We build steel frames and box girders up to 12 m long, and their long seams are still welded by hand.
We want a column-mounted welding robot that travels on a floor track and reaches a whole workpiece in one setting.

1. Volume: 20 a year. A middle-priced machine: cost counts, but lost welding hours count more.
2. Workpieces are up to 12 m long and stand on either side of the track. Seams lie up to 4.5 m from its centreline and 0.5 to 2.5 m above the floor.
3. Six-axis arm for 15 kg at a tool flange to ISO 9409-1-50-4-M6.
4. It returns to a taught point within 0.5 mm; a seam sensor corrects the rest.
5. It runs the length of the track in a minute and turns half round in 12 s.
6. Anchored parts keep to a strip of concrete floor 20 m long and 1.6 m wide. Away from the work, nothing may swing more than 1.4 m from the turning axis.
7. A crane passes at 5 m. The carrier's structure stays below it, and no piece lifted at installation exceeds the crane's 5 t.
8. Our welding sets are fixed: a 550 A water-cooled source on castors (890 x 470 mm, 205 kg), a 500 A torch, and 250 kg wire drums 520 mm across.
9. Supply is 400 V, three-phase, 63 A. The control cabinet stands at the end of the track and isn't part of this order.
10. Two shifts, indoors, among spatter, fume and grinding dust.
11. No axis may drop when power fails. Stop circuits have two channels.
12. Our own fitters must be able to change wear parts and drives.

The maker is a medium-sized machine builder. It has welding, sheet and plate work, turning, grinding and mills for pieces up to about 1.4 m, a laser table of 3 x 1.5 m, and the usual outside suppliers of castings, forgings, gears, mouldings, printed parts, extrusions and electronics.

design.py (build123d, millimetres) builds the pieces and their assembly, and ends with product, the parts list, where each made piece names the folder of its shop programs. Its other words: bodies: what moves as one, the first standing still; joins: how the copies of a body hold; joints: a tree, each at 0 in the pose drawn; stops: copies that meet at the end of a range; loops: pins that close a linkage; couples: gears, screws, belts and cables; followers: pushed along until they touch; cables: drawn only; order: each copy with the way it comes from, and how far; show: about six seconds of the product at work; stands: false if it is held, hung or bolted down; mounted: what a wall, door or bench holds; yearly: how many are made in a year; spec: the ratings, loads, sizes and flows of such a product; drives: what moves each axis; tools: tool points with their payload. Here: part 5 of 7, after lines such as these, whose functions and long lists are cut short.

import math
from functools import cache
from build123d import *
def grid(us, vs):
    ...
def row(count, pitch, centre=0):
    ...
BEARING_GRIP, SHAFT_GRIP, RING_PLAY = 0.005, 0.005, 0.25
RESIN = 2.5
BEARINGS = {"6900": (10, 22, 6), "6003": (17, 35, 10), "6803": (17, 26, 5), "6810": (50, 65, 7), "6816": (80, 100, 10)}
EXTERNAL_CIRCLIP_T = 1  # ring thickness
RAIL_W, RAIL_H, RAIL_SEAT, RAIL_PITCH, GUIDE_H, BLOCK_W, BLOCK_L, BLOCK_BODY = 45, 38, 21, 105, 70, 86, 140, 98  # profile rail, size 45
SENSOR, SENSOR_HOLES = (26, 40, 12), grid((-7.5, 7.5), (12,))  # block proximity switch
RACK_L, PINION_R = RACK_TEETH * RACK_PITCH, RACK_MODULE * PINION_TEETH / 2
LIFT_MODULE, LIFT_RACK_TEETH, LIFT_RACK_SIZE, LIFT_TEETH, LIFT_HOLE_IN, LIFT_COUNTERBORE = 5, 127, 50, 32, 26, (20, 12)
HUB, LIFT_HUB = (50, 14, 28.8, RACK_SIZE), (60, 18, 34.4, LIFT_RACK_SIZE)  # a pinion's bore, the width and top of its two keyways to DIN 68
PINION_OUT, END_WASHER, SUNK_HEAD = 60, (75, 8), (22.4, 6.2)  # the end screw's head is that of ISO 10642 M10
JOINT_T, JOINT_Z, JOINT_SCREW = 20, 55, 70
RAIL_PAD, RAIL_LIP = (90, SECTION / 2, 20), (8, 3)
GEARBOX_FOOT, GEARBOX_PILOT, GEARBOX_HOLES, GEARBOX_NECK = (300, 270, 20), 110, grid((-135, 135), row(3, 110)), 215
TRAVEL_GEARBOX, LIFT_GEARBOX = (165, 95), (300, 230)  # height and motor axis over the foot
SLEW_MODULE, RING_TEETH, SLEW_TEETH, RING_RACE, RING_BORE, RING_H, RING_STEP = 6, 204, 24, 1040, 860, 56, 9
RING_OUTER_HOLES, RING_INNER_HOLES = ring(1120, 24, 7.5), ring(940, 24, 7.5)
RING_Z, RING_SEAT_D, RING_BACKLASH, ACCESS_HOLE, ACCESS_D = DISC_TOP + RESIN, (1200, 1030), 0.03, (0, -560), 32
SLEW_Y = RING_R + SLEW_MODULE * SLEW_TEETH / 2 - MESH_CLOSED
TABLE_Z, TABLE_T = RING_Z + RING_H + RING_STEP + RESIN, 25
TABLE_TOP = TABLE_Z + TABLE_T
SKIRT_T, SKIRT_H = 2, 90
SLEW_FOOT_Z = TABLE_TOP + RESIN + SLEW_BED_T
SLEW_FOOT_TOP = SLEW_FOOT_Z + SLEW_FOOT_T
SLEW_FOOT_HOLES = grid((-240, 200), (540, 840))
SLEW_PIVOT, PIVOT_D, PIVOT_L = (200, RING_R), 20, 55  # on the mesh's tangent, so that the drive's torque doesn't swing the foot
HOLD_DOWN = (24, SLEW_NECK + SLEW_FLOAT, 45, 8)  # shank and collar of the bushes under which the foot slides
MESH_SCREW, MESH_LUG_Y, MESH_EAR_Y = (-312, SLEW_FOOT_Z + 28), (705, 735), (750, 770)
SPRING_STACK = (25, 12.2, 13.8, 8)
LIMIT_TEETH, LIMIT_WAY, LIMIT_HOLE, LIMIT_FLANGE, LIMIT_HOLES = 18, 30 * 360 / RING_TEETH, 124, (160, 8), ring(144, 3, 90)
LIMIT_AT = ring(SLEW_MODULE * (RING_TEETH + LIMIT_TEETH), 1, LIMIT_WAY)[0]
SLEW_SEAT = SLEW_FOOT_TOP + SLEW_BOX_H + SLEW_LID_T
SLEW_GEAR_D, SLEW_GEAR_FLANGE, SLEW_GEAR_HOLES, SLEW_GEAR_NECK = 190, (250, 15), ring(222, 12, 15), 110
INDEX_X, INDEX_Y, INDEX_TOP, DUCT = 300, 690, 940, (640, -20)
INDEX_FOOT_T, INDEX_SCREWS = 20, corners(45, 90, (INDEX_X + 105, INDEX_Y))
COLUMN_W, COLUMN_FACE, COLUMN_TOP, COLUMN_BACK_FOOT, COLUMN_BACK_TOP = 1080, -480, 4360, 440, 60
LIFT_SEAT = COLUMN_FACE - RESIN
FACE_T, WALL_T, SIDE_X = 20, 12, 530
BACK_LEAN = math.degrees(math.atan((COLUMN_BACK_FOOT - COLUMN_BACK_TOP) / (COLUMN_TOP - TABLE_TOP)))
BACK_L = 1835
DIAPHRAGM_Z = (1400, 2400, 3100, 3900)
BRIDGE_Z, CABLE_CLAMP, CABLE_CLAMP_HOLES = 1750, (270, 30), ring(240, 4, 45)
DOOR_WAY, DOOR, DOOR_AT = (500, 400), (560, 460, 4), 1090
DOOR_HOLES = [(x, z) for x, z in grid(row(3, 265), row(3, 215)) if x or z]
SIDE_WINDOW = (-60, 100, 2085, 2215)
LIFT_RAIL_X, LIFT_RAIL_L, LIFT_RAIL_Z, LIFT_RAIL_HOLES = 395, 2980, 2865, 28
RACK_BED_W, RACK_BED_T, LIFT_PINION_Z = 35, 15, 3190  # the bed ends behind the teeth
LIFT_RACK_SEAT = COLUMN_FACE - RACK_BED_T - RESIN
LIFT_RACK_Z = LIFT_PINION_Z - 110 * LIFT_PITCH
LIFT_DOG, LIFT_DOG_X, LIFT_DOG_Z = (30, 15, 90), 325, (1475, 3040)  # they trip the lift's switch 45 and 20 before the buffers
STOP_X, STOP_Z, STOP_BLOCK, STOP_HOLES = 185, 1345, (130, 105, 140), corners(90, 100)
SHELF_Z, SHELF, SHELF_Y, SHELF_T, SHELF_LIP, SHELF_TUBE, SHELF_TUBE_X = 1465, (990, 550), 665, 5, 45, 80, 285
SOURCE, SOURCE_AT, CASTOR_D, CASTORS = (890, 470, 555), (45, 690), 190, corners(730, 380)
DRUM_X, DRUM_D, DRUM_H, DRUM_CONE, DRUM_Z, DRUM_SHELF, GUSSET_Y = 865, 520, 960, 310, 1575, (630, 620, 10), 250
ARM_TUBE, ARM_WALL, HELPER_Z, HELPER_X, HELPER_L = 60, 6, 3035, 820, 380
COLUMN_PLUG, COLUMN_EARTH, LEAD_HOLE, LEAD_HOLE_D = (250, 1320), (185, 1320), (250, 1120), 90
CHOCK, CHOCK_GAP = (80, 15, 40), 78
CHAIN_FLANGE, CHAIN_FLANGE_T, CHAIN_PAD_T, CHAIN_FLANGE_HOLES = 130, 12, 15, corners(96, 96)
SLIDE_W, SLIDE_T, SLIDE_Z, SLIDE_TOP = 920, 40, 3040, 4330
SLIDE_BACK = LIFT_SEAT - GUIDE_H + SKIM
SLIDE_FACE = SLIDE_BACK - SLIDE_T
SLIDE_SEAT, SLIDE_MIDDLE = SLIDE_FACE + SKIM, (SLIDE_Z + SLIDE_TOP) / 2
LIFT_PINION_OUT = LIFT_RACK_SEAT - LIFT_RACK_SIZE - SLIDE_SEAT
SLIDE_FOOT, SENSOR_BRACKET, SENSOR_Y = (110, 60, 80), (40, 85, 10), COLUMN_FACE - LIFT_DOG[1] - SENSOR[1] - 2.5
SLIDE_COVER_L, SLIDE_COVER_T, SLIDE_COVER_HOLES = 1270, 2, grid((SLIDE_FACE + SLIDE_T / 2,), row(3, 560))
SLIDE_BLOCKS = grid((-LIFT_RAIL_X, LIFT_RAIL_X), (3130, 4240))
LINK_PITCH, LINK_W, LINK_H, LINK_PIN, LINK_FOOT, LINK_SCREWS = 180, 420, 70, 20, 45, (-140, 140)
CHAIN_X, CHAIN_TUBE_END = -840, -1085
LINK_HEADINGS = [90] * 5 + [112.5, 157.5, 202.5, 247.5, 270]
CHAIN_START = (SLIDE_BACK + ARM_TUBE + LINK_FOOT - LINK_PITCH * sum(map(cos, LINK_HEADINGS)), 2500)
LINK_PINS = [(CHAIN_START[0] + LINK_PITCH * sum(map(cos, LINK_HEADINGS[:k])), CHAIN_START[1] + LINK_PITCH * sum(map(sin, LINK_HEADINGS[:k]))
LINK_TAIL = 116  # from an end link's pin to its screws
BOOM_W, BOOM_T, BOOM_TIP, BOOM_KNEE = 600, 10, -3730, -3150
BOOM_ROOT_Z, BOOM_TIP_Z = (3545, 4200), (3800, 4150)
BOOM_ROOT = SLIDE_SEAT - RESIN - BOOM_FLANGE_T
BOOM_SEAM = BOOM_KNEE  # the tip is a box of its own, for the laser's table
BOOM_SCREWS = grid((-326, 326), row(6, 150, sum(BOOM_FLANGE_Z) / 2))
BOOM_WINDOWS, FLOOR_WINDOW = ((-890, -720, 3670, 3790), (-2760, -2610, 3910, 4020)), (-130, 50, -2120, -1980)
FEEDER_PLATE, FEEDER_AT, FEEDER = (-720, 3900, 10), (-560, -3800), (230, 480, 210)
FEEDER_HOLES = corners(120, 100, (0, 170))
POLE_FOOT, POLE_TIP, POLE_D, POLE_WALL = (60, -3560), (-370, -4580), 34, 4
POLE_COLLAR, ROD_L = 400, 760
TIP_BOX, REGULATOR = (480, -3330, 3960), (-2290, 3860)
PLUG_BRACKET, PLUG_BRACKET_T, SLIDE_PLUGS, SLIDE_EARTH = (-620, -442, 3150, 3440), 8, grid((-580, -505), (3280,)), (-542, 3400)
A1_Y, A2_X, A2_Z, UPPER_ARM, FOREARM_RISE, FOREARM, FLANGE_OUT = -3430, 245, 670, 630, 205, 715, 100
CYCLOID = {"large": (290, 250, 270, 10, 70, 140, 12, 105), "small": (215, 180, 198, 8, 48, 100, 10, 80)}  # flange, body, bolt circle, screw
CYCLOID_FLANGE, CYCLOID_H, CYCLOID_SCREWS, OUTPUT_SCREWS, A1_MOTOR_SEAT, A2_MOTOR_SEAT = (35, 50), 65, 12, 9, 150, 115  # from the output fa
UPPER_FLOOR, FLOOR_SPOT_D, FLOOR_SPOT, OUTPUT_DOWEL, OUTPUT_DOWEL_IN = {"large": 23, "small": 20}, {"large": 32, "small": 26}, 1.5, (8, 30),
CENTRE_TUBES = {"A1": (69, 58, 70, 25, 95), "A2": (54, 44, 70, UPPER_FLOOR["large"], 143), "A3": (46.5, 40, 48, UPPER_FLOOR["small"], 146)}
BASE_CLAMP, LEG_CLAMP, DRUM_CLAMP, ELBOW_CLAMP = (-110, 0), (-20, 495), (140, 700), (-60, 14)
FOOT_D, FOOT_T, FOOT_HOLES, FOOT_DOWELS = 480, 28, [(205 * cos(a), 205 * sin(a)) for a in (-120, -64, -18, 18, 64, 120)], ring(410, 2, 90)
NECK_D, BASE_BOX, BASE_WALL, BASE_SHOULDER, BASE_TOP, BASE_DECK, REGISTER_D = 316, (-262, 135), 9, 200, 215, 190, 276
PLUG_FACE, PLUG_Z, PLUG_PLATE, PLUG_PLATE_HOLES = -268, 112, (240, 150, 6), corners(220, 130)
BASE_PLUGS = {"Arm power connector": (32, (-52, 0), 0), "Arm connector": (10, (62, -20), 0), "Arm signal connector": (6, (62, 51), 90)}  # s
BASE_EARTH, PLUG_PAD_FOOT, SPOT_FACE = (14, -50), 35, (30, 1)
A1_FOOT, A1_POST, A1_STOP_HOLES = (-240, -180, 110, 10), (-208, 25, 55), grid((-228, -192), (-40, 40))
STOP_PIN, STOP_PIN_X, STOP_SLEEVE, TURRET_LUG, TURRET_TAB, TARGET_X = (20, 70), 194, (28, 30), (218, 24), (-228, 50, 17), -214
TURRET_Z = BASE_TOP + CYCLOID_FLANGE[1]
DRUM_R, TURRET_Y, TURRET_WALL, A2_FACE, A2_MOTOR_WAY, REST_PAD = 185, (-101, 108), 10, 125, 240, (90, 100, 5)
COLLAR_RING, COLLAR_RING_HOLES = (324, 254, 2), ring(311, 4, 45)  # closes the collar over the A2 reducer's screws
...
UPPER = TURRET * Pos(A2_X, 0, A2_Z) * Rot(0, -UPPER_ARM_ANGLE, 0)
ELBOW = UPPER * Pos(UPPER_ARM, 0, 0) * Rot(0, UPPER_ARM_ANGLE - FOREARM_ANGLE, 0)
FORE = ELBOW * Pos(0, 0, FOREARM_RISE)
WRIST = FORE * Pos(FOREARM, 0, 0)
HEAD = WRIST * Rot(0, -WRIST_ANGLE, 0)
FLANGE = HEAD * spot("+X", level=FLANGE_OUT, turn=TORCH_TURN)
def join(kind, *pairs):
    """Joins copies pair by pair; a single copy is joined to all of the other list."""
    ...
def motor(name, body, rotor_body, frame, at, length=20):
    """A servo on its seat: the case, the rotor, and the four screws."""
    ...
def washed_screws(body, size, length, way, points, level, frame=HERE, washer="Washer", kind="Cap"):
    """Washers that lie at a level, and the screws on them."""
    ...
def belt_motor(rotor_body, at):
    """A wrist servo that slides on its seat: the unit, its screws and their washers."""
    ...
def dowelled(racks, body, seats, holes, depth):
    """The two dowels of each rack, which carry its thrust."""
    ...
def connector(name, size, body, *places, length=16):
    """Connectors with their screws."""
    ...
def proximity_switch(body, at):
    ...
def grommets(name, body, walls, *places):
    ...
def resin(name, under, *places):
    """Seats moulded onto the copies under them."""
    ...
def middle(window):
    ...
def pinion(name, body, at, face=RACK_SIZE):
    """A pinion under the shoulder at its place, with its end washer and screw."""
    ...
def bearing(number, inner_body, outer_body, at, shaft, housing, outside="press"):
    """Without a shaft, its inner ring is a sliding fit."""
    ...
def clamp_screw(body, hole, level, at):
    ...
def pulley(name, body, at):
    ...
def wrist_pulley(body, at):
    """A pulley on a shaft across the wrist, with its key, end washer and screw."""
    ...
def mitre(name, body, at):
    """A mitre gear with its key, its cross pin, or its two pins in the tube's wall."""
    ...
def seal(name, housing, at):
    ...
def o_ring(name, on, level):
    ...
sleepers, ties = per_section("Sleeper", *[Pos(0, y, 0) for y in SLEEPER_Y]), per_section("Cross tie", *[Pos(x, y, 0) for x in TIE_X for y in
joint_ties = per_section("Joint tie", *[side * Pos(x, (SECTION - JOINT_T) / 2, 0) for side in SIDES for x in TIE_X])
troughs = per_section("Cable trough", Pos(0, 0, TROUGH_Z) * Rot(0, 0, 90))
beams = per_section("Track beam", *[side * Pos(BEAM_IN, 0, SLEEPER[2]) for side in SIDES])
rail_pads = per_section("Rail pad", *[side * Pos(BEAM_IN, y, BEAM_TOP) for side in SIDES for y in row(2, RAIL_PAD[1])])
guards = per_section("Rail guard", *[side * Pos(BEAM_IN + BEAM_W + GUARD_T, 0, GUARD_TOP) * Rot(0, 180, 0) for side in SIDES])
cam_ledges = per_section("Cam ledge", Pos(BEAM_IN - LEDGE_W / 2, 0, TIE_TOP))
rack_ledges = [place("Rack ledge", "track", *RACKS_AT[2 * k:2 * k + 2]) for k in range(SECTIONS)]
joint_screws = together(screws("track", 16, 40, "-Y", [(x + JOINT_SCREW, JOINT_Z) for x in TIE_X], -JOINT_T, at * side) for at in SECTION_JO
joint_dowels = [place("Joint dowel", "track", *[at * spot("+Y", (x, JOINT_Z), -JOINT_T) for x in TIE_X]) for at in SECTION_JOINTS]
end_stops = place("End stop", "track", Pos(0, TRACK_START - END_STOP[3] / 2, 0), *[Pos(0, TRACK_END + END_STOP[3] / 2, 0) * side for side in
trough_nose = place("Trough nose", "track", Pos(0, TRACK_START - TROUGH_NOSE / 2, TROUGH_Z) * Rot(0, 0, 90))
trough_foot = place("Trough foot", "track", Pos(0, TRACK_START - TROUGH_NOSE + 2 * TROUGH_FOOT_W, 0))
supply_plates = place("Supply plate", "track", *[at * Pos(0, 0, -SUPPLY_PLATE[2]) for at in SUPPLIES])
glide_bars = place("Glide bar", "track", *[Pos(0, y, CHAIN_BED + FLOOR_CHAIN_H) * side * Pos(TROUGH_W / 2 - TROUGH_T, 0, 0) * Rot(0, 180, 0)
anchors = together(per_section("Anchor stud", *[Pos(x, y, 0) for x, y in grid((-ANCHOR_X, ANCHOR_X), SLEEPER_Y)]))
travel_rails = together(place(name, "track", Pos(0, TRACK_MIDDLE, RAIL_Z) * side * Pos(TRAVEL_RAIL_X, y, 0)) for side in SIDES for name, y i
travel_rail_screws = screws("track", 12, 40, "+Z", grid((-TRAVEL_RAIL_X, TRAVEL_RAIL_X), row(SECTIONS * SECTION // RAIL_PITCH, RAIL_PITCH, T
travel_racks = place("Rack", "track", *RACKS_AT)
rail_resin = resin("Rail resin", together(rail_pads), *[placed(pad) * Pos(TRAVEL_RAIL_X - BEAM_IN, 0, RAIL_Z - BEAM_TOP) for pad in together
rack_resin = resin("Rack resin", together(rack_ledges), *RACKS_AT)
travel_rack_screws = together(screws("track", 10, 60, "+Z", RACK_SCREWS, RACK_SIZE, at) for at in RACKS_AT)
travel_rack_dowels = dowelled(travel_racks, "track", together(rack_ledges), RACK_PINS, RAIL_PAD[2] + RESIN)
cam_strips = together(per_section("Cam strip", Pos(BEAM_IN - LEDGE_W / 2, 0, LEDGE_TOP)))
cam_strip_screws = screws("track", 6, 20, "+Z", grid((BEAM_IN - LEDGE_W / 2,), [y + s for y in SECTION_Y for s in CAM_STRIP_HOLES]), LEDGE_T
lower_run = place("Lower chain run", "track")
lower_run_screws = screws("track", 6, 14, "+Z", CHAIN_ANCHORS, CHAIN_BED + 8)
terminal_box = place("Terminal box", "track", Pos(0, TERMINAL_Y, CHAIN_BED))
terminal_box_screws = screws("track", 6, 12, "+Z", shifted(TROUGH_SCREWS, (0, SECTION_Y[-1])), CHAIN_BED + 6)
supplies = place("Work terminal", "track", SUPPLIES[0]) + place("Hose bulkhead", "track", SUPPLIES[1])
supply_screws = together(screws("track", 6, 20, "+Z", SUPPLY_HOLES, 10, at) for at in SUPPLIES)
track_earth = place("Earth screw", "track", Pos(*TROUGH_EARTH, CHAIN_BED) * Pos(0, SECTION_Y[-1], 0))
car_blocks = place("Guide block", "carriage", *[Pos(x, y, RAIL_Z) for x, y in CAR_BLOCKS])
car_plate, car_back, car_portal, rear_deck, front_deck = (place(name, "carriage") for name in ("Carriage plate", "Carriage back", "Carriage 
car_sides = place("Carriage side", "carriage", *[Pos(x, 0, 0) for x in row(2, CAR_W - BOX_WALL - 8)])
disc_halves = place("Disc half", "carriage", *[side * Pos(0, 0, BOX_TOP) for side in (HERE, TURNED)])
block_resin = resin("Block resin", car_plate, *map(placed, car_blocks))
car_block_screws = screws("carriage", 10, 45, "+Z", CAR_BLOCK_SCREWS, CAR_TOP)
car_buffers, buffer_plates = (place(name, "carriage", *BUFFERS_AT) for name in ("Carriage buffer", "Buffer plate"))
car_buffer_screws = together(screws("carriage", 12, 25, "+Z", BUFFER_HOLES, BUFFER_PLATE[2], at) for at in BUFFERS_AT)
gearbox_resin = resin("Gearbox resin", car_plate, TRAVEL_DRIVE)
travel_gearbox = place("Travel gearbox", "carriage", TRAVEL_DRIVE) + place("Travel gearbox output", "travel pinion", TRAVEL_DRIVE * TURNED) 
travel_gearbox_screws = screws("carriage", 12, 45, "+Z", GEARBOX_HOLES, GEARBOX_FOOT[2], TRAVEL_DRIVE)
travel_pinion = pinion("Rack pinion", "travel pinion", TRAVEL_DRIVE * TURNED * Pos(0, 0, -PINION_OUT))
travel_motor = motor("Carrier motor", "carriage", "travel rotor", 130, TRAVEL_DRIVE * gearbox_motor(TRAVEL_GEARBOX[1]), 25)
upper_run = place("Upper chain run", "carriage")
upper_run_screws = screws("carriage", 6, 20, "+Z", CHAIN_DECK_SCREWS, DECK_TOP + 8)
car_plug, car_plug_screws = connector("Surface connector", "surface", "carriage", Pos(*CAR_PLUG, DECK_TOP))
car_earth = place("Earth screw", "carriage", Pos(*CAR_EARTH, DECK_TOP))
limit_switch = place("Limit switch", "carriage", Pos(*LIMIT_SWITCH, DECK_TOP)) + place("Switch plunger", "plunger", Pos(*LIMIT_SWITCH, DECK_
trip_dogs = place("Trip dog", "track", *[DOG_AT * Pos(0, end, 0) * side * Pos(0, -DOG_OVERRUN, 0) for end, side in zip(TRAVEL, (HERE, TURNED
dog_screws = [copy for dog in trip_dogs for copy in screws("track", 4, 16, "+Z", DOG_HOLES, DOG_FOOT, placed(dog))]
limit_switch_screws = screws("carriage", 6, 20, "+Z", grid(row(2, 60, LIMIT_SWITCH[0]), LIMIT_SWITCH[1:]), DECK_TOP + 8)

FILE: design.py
# ---------------------------------------------------------------- slewing ring, turntable and slew drive
slewing_ring = place("Slewing ring outer", "carriage", Pos(0, 0, RING_Z)) + place("Slewing ring inner", "column", Pos(0, 0, RING_Z))
ring_outer_screws = screws("carriage", 16, 65, "+Z", RING_OUTER_HOLES, RING_Z + RING_H - 16)
ring_inner_screws = screws("column", 16, 80, "-Z", RING_INNER_HOLES, RING_Z + RING_STEP)
turntable, index_foot, index_post, index_eye, slew_foot, mesh_lug, mesh_ear = (place(name, "column") for name in ("Turntable", "Index foot", "Index post", "Index eye", "Slew foot", "Mesh lug", "Mesh ear"))
disc_resin, table_resin = resin("Disc resin", disc_halves, Pos(0, 0, RING_Z)), resin("Table resin", turntable, spot("-Z", level=TABLE_Z - RESIN))
slew_resin, slew_bed = resin("Slew resin", turntable), place("Slew bed", "column", Pos(0, 0, TABLE_TOP + RESIN))
access_plug = place("Access plug", "column", Pos(*ACCESS_HOLE, TABLE_TOP))
skirts = place("Front skirt", "column") + place("Rear skirt", "column")
skirt_fixings = [copy for path in SKIRT_PATHS.values() for at in skirt_screws(path) for copy in screws("column", 6, 12, "+Z", [(0, 0)], SKIRT_T, at, "Button")]
index_gusset = place("Index gusset", "column", Pos(INDEX_X + 20, INDEX_Y, TABLE_TOP + INDEX_FOOT_T))
index_screws = screws("column", 12, 40, "+Z", INDEX_SCREWS, TABLE_TOP + INDEX_FOOT_T)
spring_stack = place("Spring stack", "column", spot("+Y", MESH_SCREW, MESH_EAR_Y[1]))
mesh_washer, mesh_screw = washed_screws("column", 12, 80, "+Y", [MESH_SCREW], MESH_EAR_Y[1] + SPRING_STACK[2])
duct = place("Cable duct", "column", Pos(*DUCT, TABLE_TOP))
slew_box, slew_lid = place("Slew box", "column", Pos(0, SLEW_Y, SLEW_FOOT_TOP)), place("Slew lid", "column", Pos(0, SLEW_Y, SLEW_SEAT))
slew_pivot = place("Pivot pin", "column", Pos(*SLEW_PIVOT, SLEW_FOOT_TOP - PIVOT_L))
hold_downs = place("Hold-down bush", "column", *[Pos(*at, SLEW_FOOT_Z) for at in SLEW_FOOT_HOLES])
slew_foot_screws = screws("column", 16, 60, "+Z", SLEW_FOOT_HOLES, SLEW_FOOT_Z + HOLD_DOWN[1] + HOLD_DOWN[3])
SLEW_DRIVE, SLEW_MESH = Pos(0, SLEW_Y, SLEW_SEAT), Rot(0, 0, 270 + 180 / SLEW_TEETH)
SLEW_MOTOR = SLEW_DRIVE * spot("-Z", level=SLEW_GEAR_NECK, turn=90)
slew_gearbox = place("Slew gearbox", "column", SLEW_DRIVE) + place("Slew gearbox output", "slew pinion", SLEW_DRIVE * SLEW_MESH) + place("Slew gearbox input", "slew rotor", SLEW_MOTOR)
slew_gearbox_screws = screws("column", 10, 35, "+Z", SLEW_GEAR_HOLES, SLEW_GEAR_FLANGE[1], SLEW_DRIVE)
slew_pinion = pinion("Slew pinion", "slew pinion", Pos(0, SLEW_Y, SLEW_PINION_TOP) * SLEW_MESH)
slew_motor = motor("Slew motor", "column", "slew rotor", 100, SLEW_MOTOR)
SLEW_LIMIT = Pos(*LIMIT_AT, TABLE_TOP)
slew_limit = place("Slew limit switch", "column", SLEW_LIMIT) + place("Slew limit pinion", "limit pinion", SLEW_LIMIT * Rot(0, 0, LIMIT_WAY + 180 / LIMIT_TEETH))
slew_limit_screws = screws("column", 6, 20, "+Z", LIMIT_HOLES, LIMIT_FLANGE[1], SLEW_LIMIT)
join("weld", (turntable, mesh_lug + duct), (index_foot, index_post + index_gusset), (index_post, index_gusset + index_eye), (slew_box, slew_foot + slew_lid), (slew_foot, mesh_ear))
join("press", (turntable, slew_pivot + access_plug))

# ---------------------------------------------------------------- column
face, upper_face, cap, top_stop, drum_shelf = (place(name, "column") for name in ("Column face", "Upper column face", "Column cap", "Top stop", "Drum shelf"))
sides, upper_sides = (place(name, "column", *[Pos(x, 0, 0) for x in row(2, 2 * SIDE_X - WALL_T)]) for name in ("Column side", "Upper column side"))
BACK = Pos(0, back_y(TABLE_TOP, WALL_T), TABLE_TOP) * Rot(BACK_LEAN, 0, 0)
backs = place("Lower column back", "column", BACK) + place("Column back", "column", BACK * Pos(0, 0, BACK_L))
door = place("Column door", "column", BACK * spot("+Y", (0, DOOR_AT), WALL_T))
door_screws = screws("column", 6, 14, "+Z", DOOR_HOLES, DOOR[2], placed(door[0]))
diaphragms = place("Diaphragm", "column", *[Pos(0, COLUMN_FACE + FACE_T, z) for z in DIAPHRAGM_Z])
LIFT_RACK = spot("-Y", (-PINION_R, LIFT_RACK_Z), LIFT_RACK_SEAT)
rack_bed, lift_rack = place("Rack bed", "column", LIFT_RACK), place("Lift rack", "column", LIFT_RACK)
lift_rack_screws = screws("column", 12, 55, "+Z", LIFT_RACK_SCREWS, LIFT_RACK_SIZE - LIFT_COUNTERBORE[1], LIFT_RACK)
lift_rack_dowels = dowelled(lift_rack, "column", rack_bed, LIFT_RACK_PINS, RACK_BED_T + RESIN)
lift_rails = place("Lift rail", "column", *[spot("-Y", (x, LIFT_RAIL_Z), LIFT_SEAT) for x in (-LIFT_RAIL_X, LIFT_RAIL_X)])
lift_resin = resin("Lift rail resin", face, *map(placed, lift_rails)) + resin("Lift rack resin", rack_bed, LIFT_RACK)
lift_rail_screws = screws("column", 12, 40, "-Y", LIFT_RAIL_SCREWS, LIFT_SEAT - RAIL_SEAT)
lift_dogs = place("Lift dog", "column", *[Pos(LIFT_DOG_X, COLUMN_FACE, z) for z in LIFT_DOG_Z])
top_buffer = place("Top buffer", "column", spot("-Z", (0, SLIDE_FACE + SLIDE_T / 2), COLUMN_TOP))

lift_stops = place("Lift stop", "column", *[Pos(x, COLUMN_FACE, STOP_Z) for x in (-STOP_X, STOP_X)])
lift_stop_screws = screws("column", 12, 120, "-Y", STOP_SCREWS, COLUMN_FACE - STOP_BLOCK[1])
lift_buffers = place("Lift buffer", "column", *[Pos(x, COLUMN_FACE - 55, STOP_Z + STOP_BLOCK[2] / 2) for x in (-STOP_X, STOP_X)])
shelf_tubes = place("Shelf tube", "column", *[Pos(x, 0, 0) for x in (-SHELF_TUBE_X, SHELF_TUBE_X)])
source_shelf = place("Source shelf", "column", Pos(0, SHELF_Y, SHELF_Z))
drum_gussets = place("Drum gusset", "column", *[Pos(SIDE_X, y, DRUM_Z - DRUM_SHELF[2]) for y in (-GUSSET_Y, GUSSET_Y - 130)])
helper_arm = place("Helper arm", "column", Pos(0, 0, HELPER_Z))
FIXED_ARM = Pos(0, CHAIN_START[0] + LINK_FOOT + ARM_TUBE / 2, CHAIN_START[1] - LINK_TAIL)
MOVING_ARM = Pos(0, LINK_PINS[-1][0] - LINK_FOOT - ARM_TUBE / 2, LINK_PINS[-1][1] - LINK_TAIL) * Rot(180, 0, 0)
fixed_arm, fixed_cheek = place("Column chain arm", "column", FIXED_ARM), place("Column chain cheek", "column", FIXED_ARM * Pos(0, -25, 0))
CHAIN_PAD = FIXED_ARM * spot("-X", level=-SIDE_X)
chain_pad, chain_flange = place("Chain arm pad", "column", CHAIN_PAD), place("Chain arm flange", "column", CHAIN_PAD * Pos(0, 0, CHAIN_PAD_T))
chain_flange_screws = screws("column", 10, 25, "+Z", CHAIN_FLANGE_HOLES, CHAIN_FLANGE_T, placed(chain_flange[0]))
join("weld", (turntable, face + sides + backs[:1]), (face, upper_face + sides + rack_bed + lift_dogs), (upper_face, upper_sides + cap), (sides, upper_sides), (backs[:1], sides + backs[1:] + shelf_tubes), (backs[1:], upper_sides), (upper_sides, cap), (cap, top_stop),
     (diaphragms[:3], face), (diaphragms[3:], upper_face), (source_shelf, shelf_tubes), (sides[1:], drum_shelf + drum_gussets + helper_arm), (drum_shelf, drum_gussets), (chain_pad, sides[:1]), (fixed_arm, chain_flange + fixed_cheek))
SOURCE_ON = Pos(*SOURCE_AT, SHELF_Z + SHELF_T)
castors = place("Source castor", "column", *[SOURCE_ON * Pos(x, y, 0) for x, y in CASTORS])
source = place("Power source", "column", SOURCE_ON) + place("Source front", "column", SOURCE_ON) + castors
drum, drum_hood = place("Wire drum", "column", Pos(DRUM_X, 0, DRUM_Z)), place("Drum hood", "column", Pos(DRUM_X, 0, DRUM_Z + DRUM_H))
chocks = place("Chock", "column", *[SOURCE_ON * Pos(x - math.copysign(CHOCK_GAP + CHOCK[1] / 2, x), y, 0) * Rot(0, 0, 90) for x, y in CASTORS],
               *[placed(drum[0]) * Rot(0, 0, turn) * Pos(0, DRUM_D / 2 + 4 + CHOCK[1] / 2, 0) for turn in (30, 150, 270)])
join("weld", (chocks[:4], source_shelf), (chocks[4:], drum_shelf))
join("rests", (castors, source_shelf), (drum, drum_shelf), (drum_hood, drum))
helper = place("Helper drive", "column", Pos(HELPER_X, 0, HELPER_Z + ARM_TUBE / 2))
helper_screws = screws("column", 6, 14, "+Z", grid(row(2, 140, HELPER_X), (0,)), HELPER_Z + ARM_TUBE / 2 + 6)
column_plugs, column_plug_screws = connector("Connector", 24, "column", spot("+X", COLUMN_PLUG, SIDE_X), spot("-X", COLUMN_PLUG, -SIDE_X))
COLUMN_WALLS = (("-X", -SIDE_X), ("+X", SIDE_X))
column_earths = place("Earth screw", "column", *[spot(way, COLUMN_EARTH, x) for way, x in COLUMN_WALLS])
column_grommets = [copy for name, at in (("Column grommet", middle(SIDE_WINDOW)), ("Round grommet", LEAD_HOLE)) for copy in grommets(name, "column", sides, *[spot(way, at, x) for way, x in COLUMN_WALLS])]
cable_bridge, cable_clamp = place("Cable bridge", "column"), place("Cable clamp", "column", Pos(0, 0, BRIDGE_Z))
cable_clamp_screws = screws("column", 8, 40, "-Z", CABLE_CLAMP_HOLES, BRIDGE_Z - CABLE_CLAMP[1])
join("weld", (cable_bridge, sides))

# ---------------------------------------------------------------- slide, lift drive and lift chain
slide_blocks = place("Guide block", "slide", *[spot("-Y", at, LIFT_SEAT) for at in SLIDE_BLOCKS])
slide_plate = place("Slide plate", "slide")
slide_block_screws = screws("slide", 10, 55, "-Y", SLIDE_BLOCK_SCREWS, SLIDE_FACE)
slide_feet = place("Slide foot", "slide", *[Pos(x, SLIDE_BACK, SLIDE_Z) for x in (-STOP_X, STOP_X)])
plug_bracket, switch_bracket = place("Plug bracket", "slide"), place("Switch bracket", "slide", Pos(LIFT_DOG_X, 0, SLIDE_Z))
lift_switch, lift_switch_screws = proximity_switch("slide", spot("-Z", (LIFT_DOG_X, SENSOR_Y), SLIDE_Z - SENSOR_BRACKET[2], 180))
slide_covers = place("Slide cover", "slide", *[Pos(0, 0, SLIDE_MIDDLE) * Rot(0, turn, 0) for turn in (0, 180)])
slide_cover_screws = together(screws("slide", 6, 12, "+X", SLIDE_COVER_HOLES, SLIDE_W / 2 + SLIDE_COVER_T, placed(cover), "Button") for cover in slide_covers)
moving_arm, moving_cheek = place("Slide chain arm", "slide", MOVING_ARM), place("Slide chain cheek", "slide", Pos(MOVING_ARM.position))
conduit_rod = place("Conduit rod", "slide", Pos(330, SLIDE_FACE + SLIDE_T / 2, SLIDE_TOP + 10) * Rot(0, -0.5, 0))
hanger = place("Conduit hanger", "slide", placed(conduit_rod[0]) * Pos(ROD_L - 20, 0, 0))
join("weld", (slide_plate, moving_arm + conduit_rod + slide_feet + plug_bracket + switch_bracket), (moving_arm, moving_cheek))
join("clamp", (hanger, conduit_rod))
LIFT_DRIVE = spot("-Y", (0, LIFT_PINION_Z), SLIDE_SEAT, 180)
LIFT_MOTOR = LIFT_DRIVE * gearbox_motor(LIFT_GEARBOX[1])
lift_gearbox = place("Lift gearbox", "slide", LIFT_DRIVE) + place("Lift gearbox output", "lift pinion", LIFT_DRIVE) + place("Lift gearbox input", "lift rotor", LIFT_MOTOR)
lift_gearbox_screws = screws("slide", 12, 45, "+Z", GEARBOX_HOLES, GEARBOX_FOOT[2], LIFT_DRIVE)
lift_pinion = pinion("Lift pinion", "lift pinion", LIFT_DRIVE * Pos(0, 0, -LIFT_PINION_OUT), LIFT_RACK_SIZE)
lift_motor = motor("Carrier motor", "slide", "lift rotor", 130, LIFT_MOTOR, 25)
slide_plugs, slide_plug_screws = connector("Surface connector", "surface", "slide", *[spot("-Y", at, SLIDE_BACK) for at in SLIDE_PLUGS], length=14)
slide_earth = place("Earth screw", "slide", spot("-Y", SLIDE_EARTH, SLIDE_BACK))
LINK_BODIES = [f"chain link {k + 1}" for k in range(len(LINK_HEADINGS))]
LINK_AT = [Pos(CHAIN_X, *pin) * Rot(heading, 0, 0) for pin, heading in zip([(CHAIN_START[0], CHAIN_START[1] - LINK_PITCH), *LINK_PINS], [90, *LINK_HEADINGS, 270])]
lift_chain = place("Chain start link", "column", LINK_AT[0]) + [place("Chain link", body, at)[0] for body, at in zip(LINK_BODIES, LINK_AT[1:])] + place("Chain end link", "slide", LINK_AT[-1])
chain_pins = [place("Chain pin", BODY_OF[link], *[placed(link) * spot(way, (LINK_PITCH, 0), side * LINK_W / 2) for way, side in (("+X", 1), ("-X", -1))]) for link in lift_chain[:-1]]
join("press", *[([link], pins) for link, pins in zip(lift_chain, chain_pins)])
lift_chain_screws = [screws(body, 6, 25, "+Z", grid(LINK_SCREWS, (y,)), 8 - LINK_H / 2, at) for body, y, at in (("column", LINK_PITCH - LINK_TAIL, LINK_AT[0]), ("slide", LINK_TAIL, LINK_AT[-1]))]

# ---------------------------------------------------------------- boom
boom_flange, left_side, right_side, arm_pad, boom_cap, feeder_plate = (place(name, "slide") for name in ("Boom flange", "Left boom side", "Right boom side", "Arm pad", "Boom cap", "Feeder plate"))
tip_sides = place("Boom tip side", "slide", *[Pos(x, 0, 0) for x in row(2, BOOM_W - BOOM_T)])
boom_bottom = place("Boom bottom", "slide", Pos(0, BOOM_ROOT, BOOM_ROOT_Z[0]) * Rot(-BOOM_RISE, 0, 0))
boom_lids = [place(name, "slide", Pos(0, y - 0.3, boom_top(y - 0.3)) * Rot(BOOM_FALL, 0, 0))[0] for name, y in (("Boom top", BOOM_ROOT), ("Boom tip top", BOOM_SEAM))]
boom_ribs = place("Boom rib", "slide", *[Pos(0, y, boom_top(y) - 170) for y in (-1500, -2400, -3100)])
feeder_gusset = place("Feeder gusset", "slide", Pos(-BOOM_W / 2, -3630, FEEDER_PLATE[1] - FEEDER_PLATE[2]))
tip_shelf = place("Tip shelf", "slide", Pos(0, *TIP_BOX[1:]))
hose_hooks = place("Hose hook", "slide", *[Pos(x, TIP_BOX[1] + 60, TIP_BOX[2] - 8) for x in (400, 600)])
POLE_TURN = Rot(0, 0, math.degrees(math.atan2(POLE_TIP[1] - POLE_FOOT[1], POLE_TIP[0] - POLE_FOOT[0])))
POLE_BASE = boom_top(POLE_FOOT[1] + 40)
POLE_Z = POLE_BASE + POLE_POST_H + POLE_D / 2
pole_post, pole = place("Pole post", "slide", Pos(*POLE_FOOT, POLE_BASE) * POLE_TURN), place("Pole", "slide", Pos(*POLE_FOOT, POLE_Z) * POLE_TURN)
boom_walls = left_side + right_side
join("weld", (boom_flange, boom_walls + boom_bottom + boom_lids[:1]), (boom_walls, boom_bottom), (boom_walls, boom_lids[:1]), (boom_walls, tip_sides), (boom_ribs, left_side), (tip_sides, arm_pad), (tip_sides, boom_lids[1:]), (tip_sides, boom_cap),
     (tip_sides[:1], feeder_plate + feeder_gusset), (feeder_plate, feeder_gusset), (tip_sides[1:], tip_shelf), (tip_shelf, hose_hooks), (pole_post, boom_lids[1:] + pole))
boom_resin = resin("Boom resin", boom_flange)
boom_screws = screws("slide", 16, 60, "-Y", BOOM_SCREWS, BOOM_ROOT)
boom_grommets = [grommets(name, "slide", left_side, spot("-X", middle(window), -BOOM_W / 2))[0] for name, window in zip(("Root grommet", "Tip grommet"), BOOM_WINDOWS)]
boom_grommets += grommets("Floor grommet", "slide", boom_bottom, placed(boom_bottom[0]) * spot("-Z", middle(FLOOR_WINDOW)))
feeder = place("Wire feeder", "slide", Pos(*FEEDER_AT, FEEDER_PLATE[1]))
feeder_screws = screws("slide", 8, 20, "-Z", shifted(FEEDER_HOLES, FEEDER_AT), FEEDER_PLATE[1] - FEEDER_PLATE[2])
REGULATOR_AT = spot("-X", REGULATOR, -BOOM_W / 2, 180)
regulator = place("Gas regulator", "slide", REGULATOR_AT)
regulator_screws = screws("slide", 6, 16, "-X", REGULATOR_HOLES, -BOOM_W / 2 - 6)
sensor_box = place("Sensor box", "slide", Pos(*TIP_BOX))
sensor_box_screws = screws("slide", 6, 14, "+Z", shifted(TIP_BOX_HOLES, TIP_BOX[:2]), TIP_BOX[2] + 6)
pole_plugs = place("Pole plug", "slide", *[placed(pole[0]) * spot(way, level=end) for way, end in zip(("-X", "+X"), POLE_ENDS)])
pole_collar = place("Pole collar", "slide", placed(pole[0]) * Pos(POLE_COLLAR, 0, 0))
join("press", (pole_plugs, pole))
join("clamp", (pole_collar, pole))
balancer = place("Balancer", "slide", Pos(*POLE_TIP, POLE_Z - POLE_D / 2) * POLE_TURN)
balancer_nut = place("Lock nut", "slide", Pos(*POLE_TIP, POLE_Z + POLE_D / 2))

# ---------------------------------------------------------------- arm: base, turret and upper arm
arm_base, turret, upper_arm, elbow_housing = place("Arm base", "slide", ARM), place("Turret", "turret", TURRET), place("Upper arm", "upper arm", UPPER), place("Elbow housing", "elbow", ELBOW)
arm_resin = resin("Arm resin", arm_pad, ARM)
foot_dowels = place("Dowel", "slide", *[ARM * Pos(x, y, -20) for x, y in FOOT_DOWELS])
join("press", (foot_dowels, arm_pad))
foot_screws = screws("slide", 16, 55, "+Z", FOOT_HOLES, FOOT_T - 1, ARM)
plug_plate = place("Plug plate", "slide", ARM * Pos(PLUG_FACE, 0, PLUG_Z))
plug_plate_screws = screws("slide", 5, 12, "-X", shifted(PLUG_PLATE_HOLES, (0, PLUG_Z)), PLUG_FACE - PLUG_PLATE[2], ARM)
base_plugs = [connector(name, size, "slide", placed(plug_plate[0]) * spot("-X", at, -PLUG_PLATE[2], turn), length=12) for name, (size, at, turn) in BASE_PLUGS.items()]
base_earth = place("Earth screw", "slide", placed(plug_plate[0]) * spot("-X", BASE_EARTH, -PLUG_PLATE[2]))
a1_stop = place("A1 stop", "slide", ARM * Pos(0, 0, BASE_SHOULDER))
a1_stop_screws = screws("slide", 8, 20, "+Z", A1_STOP_HOLES, A1_FOOT[3], placed(a1_stop[0]))
a1_switch, a1_switch_screws = proximity_switch("slide", placed(a1_stop[0]) * spot("-X", (0, A1_POST[2] - SENSOR[1]), A1_POST[0], 180))
stop_pin, stop_sleeve = (place(name, "turret", TURRET * Pos(STOP_PIN_X, 0, TURRET_Z - drop)) for name, drop in (("Stop pin", 38), ("Stop sleeve", 35)))
target_screw = screws("turret", 8, 16, "-Z", [(TARGET_X, 0)], TURRET_Z, TURRET)
join("press", (stop_pin, turret + stop_sleeve))
cam_ring = place("Cam ring", "slide", ARM * Pos(0, 0, BASE_SHOULDER))
cam_ring_screws = [screws("slide", 6, 20, "+X", [(0, BASE_SHOULDER + 8)], (REGISTER_D - RING_PLAY) / 2 + 20, ARM * Rot(0, 0, turn), "Set")[0] for turn in (0, 120, 240)]


def cycloid_joint(axis, size, case_body, case_at, output_body, output_at, motor_name, frame, motor_level, motor_turn):
    """A hollow reducer with its motor: the unit, the screws of its case, and the motor."""
    kind, (_, _, _, screw, _, _, _, offset) = f"{size.capitalize()} reducer", CYCLOID[size]
    motor_at = case_at * spot("-Z", (offset, 0), motor_level, motor_turn)
    unit = place(kind, case_body, case_at) + place(kind + " output", output_body, output_at) + place(f"{axis} reducer input", f"{axis} rotor", motor_at)
    return unit, screws(case_body, screw, 35 if screw == 10 else 30, "-Z", cycloid_holes(size), CYCLOID_FLANGE[0], case_at), motor(motor_name, case_body, f"{axis} rotor", frame, motor_at, 25 if frame == 130 else 20)


def output_fixings(size, output, length):
    """What holds the upper arm on a reducer's output: dowels, washers and screws."""
    at = placed(output)
    dowels = place("Output dowel", "upper arm", *[at * Pos(*p, OUTPUT_DOWEL_IN - OUTPUT_DOWEL[1]) for p in output_dowels(size)])
    join("press", (dowels, [output]))
    return dowels, *washed_screws("upper arm", CYCLOID[size][6], length, "-Z", output_holes(size), FLOOR_SPOT - UPPER_FLOOR[size], at, "Thick washer")


def centre_tube(axis, casting, output):
    tube = place(f"{axis} centre tube", BODY_OF[output], placed(output) * Pos(0, 0, -CENTRE_TUBES[axis][3]))
    join("glue", (tube, casting))
    return tube


a1_unit, a1_case_screws, a1_motor = cycloid_joint("A1", "large", "turret", TURRET * spot("+Z", level=BASE_TOP, turn=180), "slide", ARM * Pos(0, 0, BASE_TOP), "Shoulder motor", 130, A1_MOTOR_SEAT, 180)
a2_unit, a2_case_screws, a2_motor = cycloid_joint("A2", "large", "turret", TURRET * spot("-Y", A2_CENTRE, A2_FACE, A2_MOTOR_WAY), "upper arm", UPPER * spot("-Y", level=A2_FACE), "Shoulder motor", 130, A2_MOTOR_SEAT, 270)
a3_unit, a3_case_screws, a3_motor = cycloid_joint("A3", "small", "elbow", ELBOW * spot("-Y", level=A3_FACE, turn=270), "upper arm", UPPER * spot("-Y", UPPER_ENDS[1], A3_FACE), "Elbow motor", 100, A3_FACE - A3_MOTOR_Y, 0)
a1_output_screws = screws("slide", 12, 45, "-Z", output_holes("large"), BASE_DECK, ARM)
a2_fixings, a3_fixings = output_fixings("large", a2_unit[1], 45), output_fixings("small", a3_unit[1], 40)
a1_tube, a2_tube, a3_tube = centre_tube("A1", arm_base, a1_unit[1]), centre_tube("A2", upper_arm, a2_unit[1]), centre_tube("A3", upper_arm, a3_unit[1])
base_clamp = place("Harness clamp", "slide", ARM * spot("-Z", BASE_CLAMP, BASE_DECK))
turret_clamps = place("Harness clamp", "turret", TURRET * spot("+X", LEG_CLAMP, BAY_FRONT[1] + 1, 90), TURRET * spot("-Y", DRUM_CLAMP, TURRET_WEB, 20))
upper_clamps = place("Tapped harness clamp", "upper arm", *[UPPER * spot("-Y", at, face - UPPER_WALL) for at, (_, face) in zip(UPPER_CLAMPS, UPPER_OUTSIDE)])
elbow_clamp = place("Harness clamp", "elbow", ELBOW * spot("-Y", ELBOW_CLAMP, ELBOW_WEB[0], 180))
upper_earth = place("Earth screw", "upper arm", UPPER * spot("+Y", UPPER_EARTH, UPPER_FLOOR_Y[1]))
v_ring = place("V-ring", "turret", ARM * Pos(0, 0, TURRET_Z - 12))
join("press", (v_ring, a1_unit[:1]))  # it holds by its stretch
turret_grommet = grommets("Turret grommet", "turret", turret, TURRET * spot("-Z", A1_CABLE_WAY, TURRET_CEILING))
collar_ring = place("Collar ring", "turret", TURRET * spot("+Y", A2_CENTRE, A2_COLLAR[1]))
collar_ring_screws = screws("turret", 3, 8, "+Z", COLLAR_RING_HOLES, COLLAR_RING[2], placed(collar_ring[0]), "Button")
leg_plug = grommets("Leg plug", "turret", turret, TURRET * on_leg(LEG_PLUG_AT))
turret_earth = place("Earth screw", "turret", TURRET * spot("-Y", TURRET_EARTH, TURRET_WEB))
rest_pad = place("Rest pad", "turret", TURRET * Pos(A2_X, 0, REST_Z))
rest_pad_screws = screws("turret", 5, 16, "+Z", grid(row(2, 60, A2_X), (0,)), REST_Z + REST_PAD[2], TURRET, "Button")
COVERS = [UPPER * spot("+Y", at, level) for at, level in zip(UPPER_ENDS, COVER_FACE)]
shoulder_cover, elbow_cover = place("Shoulder cover", "upper arm", COVERS[0]), place("Elbow cover", "upper arm", COVERS[1])
cover_screws = [copy for at in COVERS for copy in screws("upper arm", 5, 16, "+Z", COVER_HOLES, COVER_T, at, "Button")]
upper_clamp_screws = together(screws("upper arm", 6, 20, "+Y", [at], face, UPPER, "Button") for at, (_, face) in zip(UPPER_CLAMPS, UPPER_OUTSIDE))
buttons = place("Brake button", "upper arm", *[COVERS[1] * Pos(*at, COVER_T - COVER_DISH[1]) for at in BUTTONS])
button_nuts = place("Button nut", "upper arm", *[COVERS[1] * Pos(*at, -COVER_SPIGOT) for at in BUTTONS])
standoffs = place("Standoff", "upper arm", *[COVERS[1] * Pos(*at, -COVER_SPIGOT) for at in BOARD_HOLES])
BOARD_AT = COVERS[1] * spot("-Z", level=-COVER_SPIGOT - STANDOFF_H)
brake_board = place("Brake board", "upper arm", BOARD_AT)
board_screws = screws("upper arm", 3, 8, "+Z", BOARD_HOLES, BOARD[2], BOARD_AT)

# ---------------------------------------------------------------- arm: elbow and wrist drives
hood, hood_tray, hood_panel = (place(name, "elbow", ELBOW) for name in ("Hood", "Hood tray", "Hood panel"))
hood_screws = screws("elbow", 4, 12, "+Z", grid(HOOD_SCREWS, (HOOD_SCREW_Y,)), ELBOW_TOP, ELBOW, "Button") + screws("elbow", 4, 12, "-X", grid((HOOD_SCREW_Y,), HOOD_REAR_SCREWS), ELBOW_REAR, ELBOW, "Button")
hood_inserts = place("Insert", "elbow", *[ELBOW * spot("-Y", at, PANEL_SEAT) for at in PANEL_SCREWS[:-1]])
tray_inserts = place("Insert", "elbow", ELBOW * spot("-Y", PANEL_FRONT_SCREW, PANEL_SEAT), *[ELBOW * spot("-X", at, TRAY_SEAT) for at in TRAY_SCREWS])
join("press", (hood_inserts, hood), (tray_inserts, hood_tray))
panel_screws, tray_screws = screws("elbow", 4, 10, "-Y", PANEL_SCREWS, HOOD_Y, ELBOW, "Button"), screws("elbow", 4, 10, "-X", TRAY_SCREWS, ELBOW_REAR, ELBOW, "Button")
unions = place("Union", "elbow", *[ELBOW * at for at in UNIONS_AT])
hatch = place("Hatch", "elbow", ELBOW * spot("+Y", HATCH_AT, ELBOW_WEB[1]))
hatch_screws = screws("elbow", 4, 12, "+Y", shifted(HATCH_HOLES, HATCH_AT), ELBOW_WEB[1] + HATCH[2], ELBOW, "Button")
VALVE_AT = ELBOW * spot("+Y", AIR_VALVE, ELBOW_WEB[1])
air_valve, air_valve_screws = place("Air valve", "elbow", VALVE_AT), screws("elbow", 4, 12, "+Z", AIR_VALVE_HOLES, 4, VALVE_AT)
bracket, motor_plate = place("Wrist drive bracket", "elbow", ELBOW), place("Motor plate", "elbow", ELBOW)
bracket_washers, bracket_screws = washed_screws("elbow", 6, 25, "+Y", BRACKET_SCREWS, ELBOW_WEB[1], ELBOW, "Thick washer")
motor_plate_washers, motor_plate_screws = washed_screws("elbow", 6, 40, "+Y", MOTOR_PLATE_SCREWS, ELBOW_WEB[1], ELBOW, "Thick washer")
bracket_dowels = place("Small dowel", "elbow", *[ELBOW * spot("-Y", at, ELBOW_WEB[1]) for at in BRACKET_DOWELS])
motor_plate_dowels = place("Small dowel", "elbow", *[ELBOW * spot("-Y", at, BRACKET_Y - 1) for at in MOTOR_PLATE_DOWELS])
join("press", (bracket_dowels + motor_plate_dowels, bracket))
elbow_earth = place("Earth screw", "elbow", ELBOW * spot("-X", ELBOW_EARTH, MOTOR_PLATE_X[0]))
spacer = place("Motor spacer", "elbow", ELBOW * spot("-X", A6_MOTOR, MOTOR_PLATE_X[0], 180))
a4_motor = belt_motor("A4 rotor", ELBOW * spot("+X", A4_MOTOR, MOTOR_PLATE_X[0]))
a5_motor = belt_motor("A5 rotor", ELBOW * spot("+X", A5_MOTOR, MOTOR_PLATE_X[0], 90))
a6_motor = motor("Wrist motor", "elbow", "A6 rotor", 60, ELBOW * spot("+X", A6_MOTOR, MOTOR_PLATE_X[0] - SPACER_L), 80)


def wave_unit(axis, case_body, output_body, at):
    return place(f"A{axis} reducer", case_body, at) + place(f"A{axis} reducer output", output_body, at) + place(f"A{axis} reducer input", f"A{axis} input", at)


A4_AT, A5_AT, A6_AT = FORE * spot("-X", level=A4_FACE), WRIST * spot("+Y", level=A5_FACE), HEAD * spot("-X", level=A6_FACE)
a4_unit = wave_unit(4, "elbow", "forearm", A4_AT)
a5_unit = place("A5 reducer", "forearm", A5_AT) + place("A5 reducer output", "head", HEAD * spot("+Y", level=A5_FACE)) + place("A5 reducer input", "A5 input", A5_AT)
a6_unit = place("A6 reducer", "head", A6_AT) + place("A6 reducer output", "flange", FLANGE * spot("-Z", level=A6_FACE - FLANGE_OUT)) + place("A6 reducer input", "A6 input", A6_AT)
a4_case_screws = screws("elbow", 4, 22, "-Z", wave_holes(4), WAVE_LEVELS[4][0], A4_AT)
a5_case_screws = screws("forearm", 3, 10, "+Z", wave_holes(5), WAVE_LEVELS[5][1], A5_AT, "Button")
a6_case_screws = screws("head", 3, 16, "-Z", wave_holes(6), WAVE_LEVELS[6][0] + 8, A6_AT)
a4_wheel = pulley("Hollow pulley", "A4 input", FORE * spot("+X", level=A4_BELT_X, turn=270))
a4_pinion = pulley("Motor pulley", "A4 rotor", ELBOW * spot("-X", A4_MOTOR, A4_BELT_X + PULLEY_FACE, 270))
a5_wheel = pulley("Tube pulley", "A5 tube", FORE * spot("-X", level=A5_BELT_X + PULLEY_FACE, turn=270))
a5_pinion = pulley("Motor pulley", "A5 rotor", ELBOW * spot("-X", A5_MOTOR, A5_BELT_X + PULLEY_FACE, 180))
a4_belt = place("Elbow belt", "elbow", FORE * spot("+X", level=A4_BELT_X, turn=180))
a5_belt = place("Elbow belt", "elbow", FORE * spot("+X", level=A5_BELT_X, turn=270))
COUPLING = FORE * spot("+X", level=MOTOR_PLATE_X[0] - COUPLING_GAP - COUPLING_L, turn=90)
coupling = place("Coupling", "A6 rotor", COUPLING)
coupling_screws = [clamp_screw("A6 rotor", hole, level, COUPLING) for hole, level in COUPLING_HUBS]

# ---------------------------------------------------------------- arm: forearm and wrist
forearm, wrist_body, head = place("Forearm", "forearm", FORE), place("Wrist body", "forearm", WRIST), place("Wrist head", "head", HEAD)
# The outer rings of the two large bearings are bonded where the reducers' crossed rollers put them.
forearm_bearing = bearing("6816", "forearm", "elbow", FORE * spot("+X", level=FOREARM_SEAT - 10), forearm, elbow_housing, "glue")
forearm_screws = screws("forearm", 6, 40, "+X", wave_output_holes(4), FOREARM_FLOOR, FORE)
port_plug = grommets("Port plug", "forearm", forearm, FORE * spot("+Y", PORT, PORT_FACE))
wrist_screws = screws("forearm", 6, 25, "-X", WRIST_SCREWS, WRIST_FACE - WRIST_FLANGE_T, WRIST)
MITRE = WRIST * Pos(MITRE_X, 0, 0)
carrier = place("Shaft carrier", "forearm", WRIST * spot("+X", level=WRIST_FACE))
tube_shaft, inner_shaft = place("Tube shaft", "A5 tube", FORE * spot("+X", level=TUBE_SHAFT_X[0], turn=90)), place("Inner shaft", "A6 rotor", FORE * spot("+X", level=INNER_SHAFT_X, turn=90))
tube_bush = place("Tube bush", "A5 tube", FORE * spot("-X", level=TUBE_SHAFT_X[1]))
carrier_screws, carrier_ring = screws("forearm", 4, 16, "-Z", CARRIER_HOLES, -CARRIER_T, placed(carrier[0])), o_ring("O-ring", carrier, CARRIER_GROOVE)
tube_front_bearing = bearing("6003", "A5 tube", "forearm", placed(carrier[0]) * Pos(0, 0, CARRIER_FLOOR), tube_shaft, carrier)
tube_spacer, bore_clip = (place(name, body, placed(carrier[0]) * Pos(0, 0, CARRIER_CLIP)) for name, body in (("Tube spacer", "A5 tube"), ("Bore circlip", "forearm")))
shaft_clip = place("Shaft circlip", "A5 tube", placed(tube_shaft[0]) * Pos(0, 0, TUBE_CLIP - EXTERNAL_CIRCLIP_T))
tube_seal, inner_seal = seal("Tube seal", carrier, placed(carrier[0]) * Pos(0, 0, CARRIER_SPIGOT - SEALS["Tube seal"][2])), seal("Inner shaft seal", tube_shaft, placed(tube_shaft[0]))
tube_rear_bearing = bearing("6803", "A5 tube", "elbow", FORE * spot("+X", level=MOTOR_PLATE_X[0]), [], motor_plate)
tube_mitre, inner_mitre = mitre("Tube mitre gear", "A5 tube", MITRE * spot("-X", turn=270)), mitre("Small mitre gear", "A6 rotor", MITRE * spot("-X", turn=270))
trunnion = place("Trunnion", "head", HEAD * spot("+Y", level=-BELT_FLOOR))
trunnion_screws = screws("head", 4, 30, "-Z", TRUNNION_HOLES, TRUNNION_SINK, placed(trunnion[0]))
trunnion_bearing = bearing("6810", "head", "forearm", WRIST * spot("-Y", level=-TRUNNION_SHOULDER), [], wrist_body, "glue")


def cross_shaft(name, body, axis, housing, gear, spacer):
    """A shaft across the wrist, which slides into its two bearings."""
    (_, teeth), *_, hub_end, _ = MITRES[gear]
    at, width = axis * Rot(0, 0, 90 + 180 / teeth), BEARINGS["6900"][2]
    bearings = [bearing("6900", body, BODY_OF[housing[0]], at * Pos(0, 0, level), [], housing) for level in (hub_end, BELT_FLOOR - width)]
    spacers = place(spacer, body, at * Pos(0, 0, hub_end + width)) + place("Pulley spacer", body, at * Pos(0, 0, BELT_FLOOR))
    return place(name, body, at), bearings, mitre(gear, body, at), wrist_pulley(body, at), spacers, seal("Cross shaft seal", housing, at * spot("-Z", level=BELT_FLOOR - width - 1.5))


cartridges = place("Bearing cartridge", "forearm", MITRE * spot("-Y", level=BELT_FLOOR)) + place("Long cartridge", "forearm", MITRE * spot("+Y", level=-BELT_FLOOR))
cartridge_screws = together(screws("forearm", 4, 12, "-Z", CARTRIDGE_HOLES, 0, placed(copy)) for copy in cartridges)
sleeve_rings = [o_ring("O-ring", [copy], CARTRIDGE_L - GROOVE_IN) for copy in cartridges] + [o_ring("Trunnion O-ring", trunnion, TRUNNION_L - GROOVE_IN)]
a5_cross = cross_shaft("Short cross shaft", "A5 cross shaft", MITRE * spot("+Y"), cartridges[:1], "Large mitre gear", "Short spacer")
a6_cross = cross_shaft("Cross shaft", "A6 cross shaft", MITRE * spot("-Y"), cartridges[1:], "Cross mitre gear", "Long spacer")
a6_middle = cross_shaft("Cross shaft", "A6 middle shaft", HEAD * spot("-Y"), trunnion, "Cross mitre gear", "Long spacer")
a6_mitre = mitre("Small mitre gear", "A6 input", HEAD * spot("+X", turn=270))
a5_input_pulley = wrist_pulley("A5 input", WRIST * spot("+Y"))

wrist_belts = place("Wrist belt", "forearm", *[MITRE * spot(way) * Pos(0, 0, BELT_Y) for way in ("+Y", "-Y")])
ROLLERS = [WRIST * spot("+Y", ROLLER, BELT_FLOOR), WRIST * spot("-Y", ROLLER, -BELT_FLOOR, 180)]
rollers = [place("Tension hub", "forearm", at) + place("Tension roller", body, at) for at, body in zip(ROLLERS, ("A5 roller", "A6 roller"))]
roller_screws = [screws("forearm", 4, 20, "+Z", [(0, ROLLER_THROW)], ROLLER_L, at, "Button")[0] for at in ROLLERS]
WRIST_LIDS = [WRIST * spot(way) * Pos(0, 0, CHEEK_OUT) for way in ("+Y", "-Y")]
wrist_covers = place("Wrist cover", "forearm", *WRIST_LIDS)
wrist_cover_screws = [copy for at in WRIST_LIDS for copy in screws("forearm", 4, 16, "+Z", WRIST_COVER_SCREWS, WRIST_COVER_T - 4.5, at)]
strap_screws = [copy for at in WRIST_LIDS for copy in screws("forearm", 4, 25, "+Z", STRAP_SCREWS, WRIST_COVER_T + STRAP_H, at, "Button")]
head_screws = screws("head", 4, 12, "-Y", wave_output_holes(5), HEAD_FLOOR, HEAD)
grease_nipple = place("Grease nipple", "forearm", MITRE * Pos(0, 0, BRIDGE[1]))
grease_plugs = screws("forearm", 6, 6, "-Z", [(0, 0)], -BRIDGE[1], MITRE, "Set") + together(screws("head", 6, 6, "+Z", [(0, 0)], -0.5, HEAD * head_port(angle), "Set") for angle in HEAD_PORTS)
join("press", (tube_shaft, tube_bush))
join("clamp", *zip([wheel[0] for wheel in (a4_wheel, a4_pinion, a5_wheel, a5_pinion)], (a4_unit[2:], a4_motor[0][1:], tube_shaft, a5_motor[0][1:])), (coupling, a6_motor[0][1:] + inner_shaft))
tool_flange = place("Tool flange", "flange", FLANGE * Pos(0, 0, A6_FACE - FLANGE_OUT))
tool_flange_screws = screws("flange", 3, 16, "+Z", wave_output_holes(6), -4, FLANGE)
tool_dowel = place("Tool dowel", "flange", FLANGE * Pos(*TOOL_DOWEL, -6))
join("press", (tool_dowel, tool_flange))
switch = place("Collision switch", "flange", FLANGE)
switch_screws = screws("flange", 6, 20, "+Z", TOOL_HOLES, 10, FLANGE)
holder = place("Torch holder", "flange", FLANGE * Pos(0, 0, SWITCH_H))
holder_dowel = place("Tool dowel", "flange", FLANGE * Pos(*HOLDER_DOWEL, SWITCH_H - 6))
join("press", (holder_dowel, switch))
holder_screws = screws("flange", 6, 30, "+Z", HOLDER_HOLES, SWITCH_H + HOLDER_T, FLANGE)
TORCH = FLANGE * Pos(TORCH_OFFSET, 0, SWITCH_H) * Rot(0, 0, TORCH_WAY)
torch = [place(name, "flange", TORCH)[0] for name in ("Torch body", "Torch nut", "Torch neck")]
torch_screw = screws("flange", 6, 25, "+Y", [(TORCH_OFFSET + CLAMP_X, SWITCH_H + HOLDER_T / 2)], HOLDER_LUG[1] / 2, FLANGE)
join("clamp", (holder, torch[:1]))


def copies(name, piece):
    return [at * piece for at in PLACES[name]]


if __name__ == "__main__":
    assembly = Compound(children=[
        *copies("Sleeper", make_sleeper()),  # Sleeper
        *copies("Cross tie", make_cross_tie()),  # Cross tie
        *copies("Joint tie", make_joint_tie()),  # Joint tie
        *copies("Cable trough", make_cable_trough()),  # Cable trough
        *copies("Track beam", make_track_beam()),  # Track beam
        *copies("Rail pad", make_rail_pad()),  # Rail pad
        *copies("Rail guard", make_rail_guard()),  # Rail guard
        *copies("Cam ledge", make_cam_ledge()),  # Cam ledge
        *copies("Rack ledge", make_rack_ledge()),  # Rack ledge
        *copies("Cap screw M16x40", make_cap_screw(16, 40)),  # Cap screw M16x40
        *copies("Joint dowel", make_dowel(12, 2 * JOINT_T)),  # Joint dowel
        *copies("End stop", make_end_stop()),  # End stop
        *copies("Trough nose", make_trough_nose()),  # Trough nose
        *copies("Trough foot", make_trough_foot()),  # Trough foot
        *copies("Supply plate", make_supply_plate()),  # Supply plate
        *copies("Glide bar", make_glide_bar()),  # Glide bar
        *copies("Anchor stud", make_anchor_stud()),  # Anchor stud
        *copies("Long end rail", make_travel_rail("Long end rail")),  # Long end rail
        *copies("Travel rail", make_travel_rail("Travel rail")),  # Travel rail
        *copies("Short end rail", make_travel_rail("Short end rail")),  # Short end rail
        *copies("Cap screw M12x40", make_cap_screw(12, 40)),  # Cap screw M12x40
        *copies("Rack", make_rack()),  # Rack
        *copies("Cap screw M10x60", make_cap_screw(10, 60)),  # Cap screw M10x60
        *copies("Dowel", make_dowel(12, 50)),  # Dowel
        *copies("Rail resin", make_rail_resin(RAIL_PAD[1], RAIL_PAD_HOLES)),  # Rail resin
        *copies("Rack resin", make_rack_resin()),  # Rack resin
        *copies("Block resin", make_block_resin()),  # Block resin
        *copies("Cap screw M10x45", make_cap_screw(10, 45)),  # Cap screw M10x45
        *copies("Gearbox resin", make_gearbox_resin()),  # Gearbox resin
        *copies("Disc resin", make_ring_resin(RING_SEAT_D[0], RING_RACE, RING_OUTER_HOLES)),  # Disc resin
        *copies("Table resin", make_ring_resin(RING_SEAT_D[1], RING_BORE, RING_INNER_HOLES)),  # Table resin
        *copies("Slew resin", make_slew_resin()),  # Slew resin
        *copies("Lift rail resin", make_rail_resin(LIFT_RAIL_L, row(LIFT_RAIL_HOLES, RAIL_PITCH))),  # Lift rail resin
        *copies("Lift rack resin", make_lift_rack_resin()),  # Lift rack resin
        *copies("Boom resin", make_boom_resin()),  # Boom resin
        *copies("Arm resin", make_arm_resin()),  # Arm resin
        *copies("Cam strip", make_cam_strip()),  # Cam strip
        *copies("Cap screw M6x20", make_cap_screw(6, 20)),  # Cap screw M6x20
        *copies("Lower chain run", make_lower_chain_run()),  # Lower chain run
        *copies("Cap screw M6x14", make_cap_screw(6, 14)),  # Cap screw M6x14
        *copies("Terminal box", make_terminal_box()),  # Terminal box
        *copies("Cap screw M6x12", make_cap_screw(6, 12)),  # Cap screw M6x12
        *copies("Work terminal", make_work_terminal()),  # Work terminal
        *copies("Hose bulkhead", make_hose_bulkhead()),  # Hose bulkhead
        *copies("Earth screw", make_earth_screw()),  # Earth screw
        *copies("Guide block", make_guide_block()),  # Guide block
        *copies("Carriage plate", make_carriage_plate()),  # Carriage plate
        *copies("Carriage back", make_carriage_back()),  # Carriage back
        *copies("Carriage portal", make_carriage_portal()),  # Carriage portal
        *copies("Rear deck", make_rear_deck()),  # Rear deck
        *copies("Front deck", make_front_deck()),  # Front deck
        *copies("Carriage side", make_carriage_side()),  # Carriage side
        *copies("Disc half", make_disc_half()),  # Disc half
        *copies("Cap screw M10x40", make_cap_screw(10, 40)),  # Cap screw M10x40
        *copies("Carriage buffer", make_carriage_buffer()),  # Carriage buffer
        *copies("Buffer plate", make_buffer_plate()),  # Buffer plate
        *copies("Cap screw M12x25", make_cap_screw(12, 25)),  # Cap screw M12x25
        *copies("Travel gearbox", make_gearbox_case(*TRAVEL_GEARBOX, HUB)),  # Travel gearbox
        *copies("Travel gearbox output", make_gearbox_output(*TRAVEL_GEARBOX, HUB, PINION_OUT)),  # Travel gearbox output
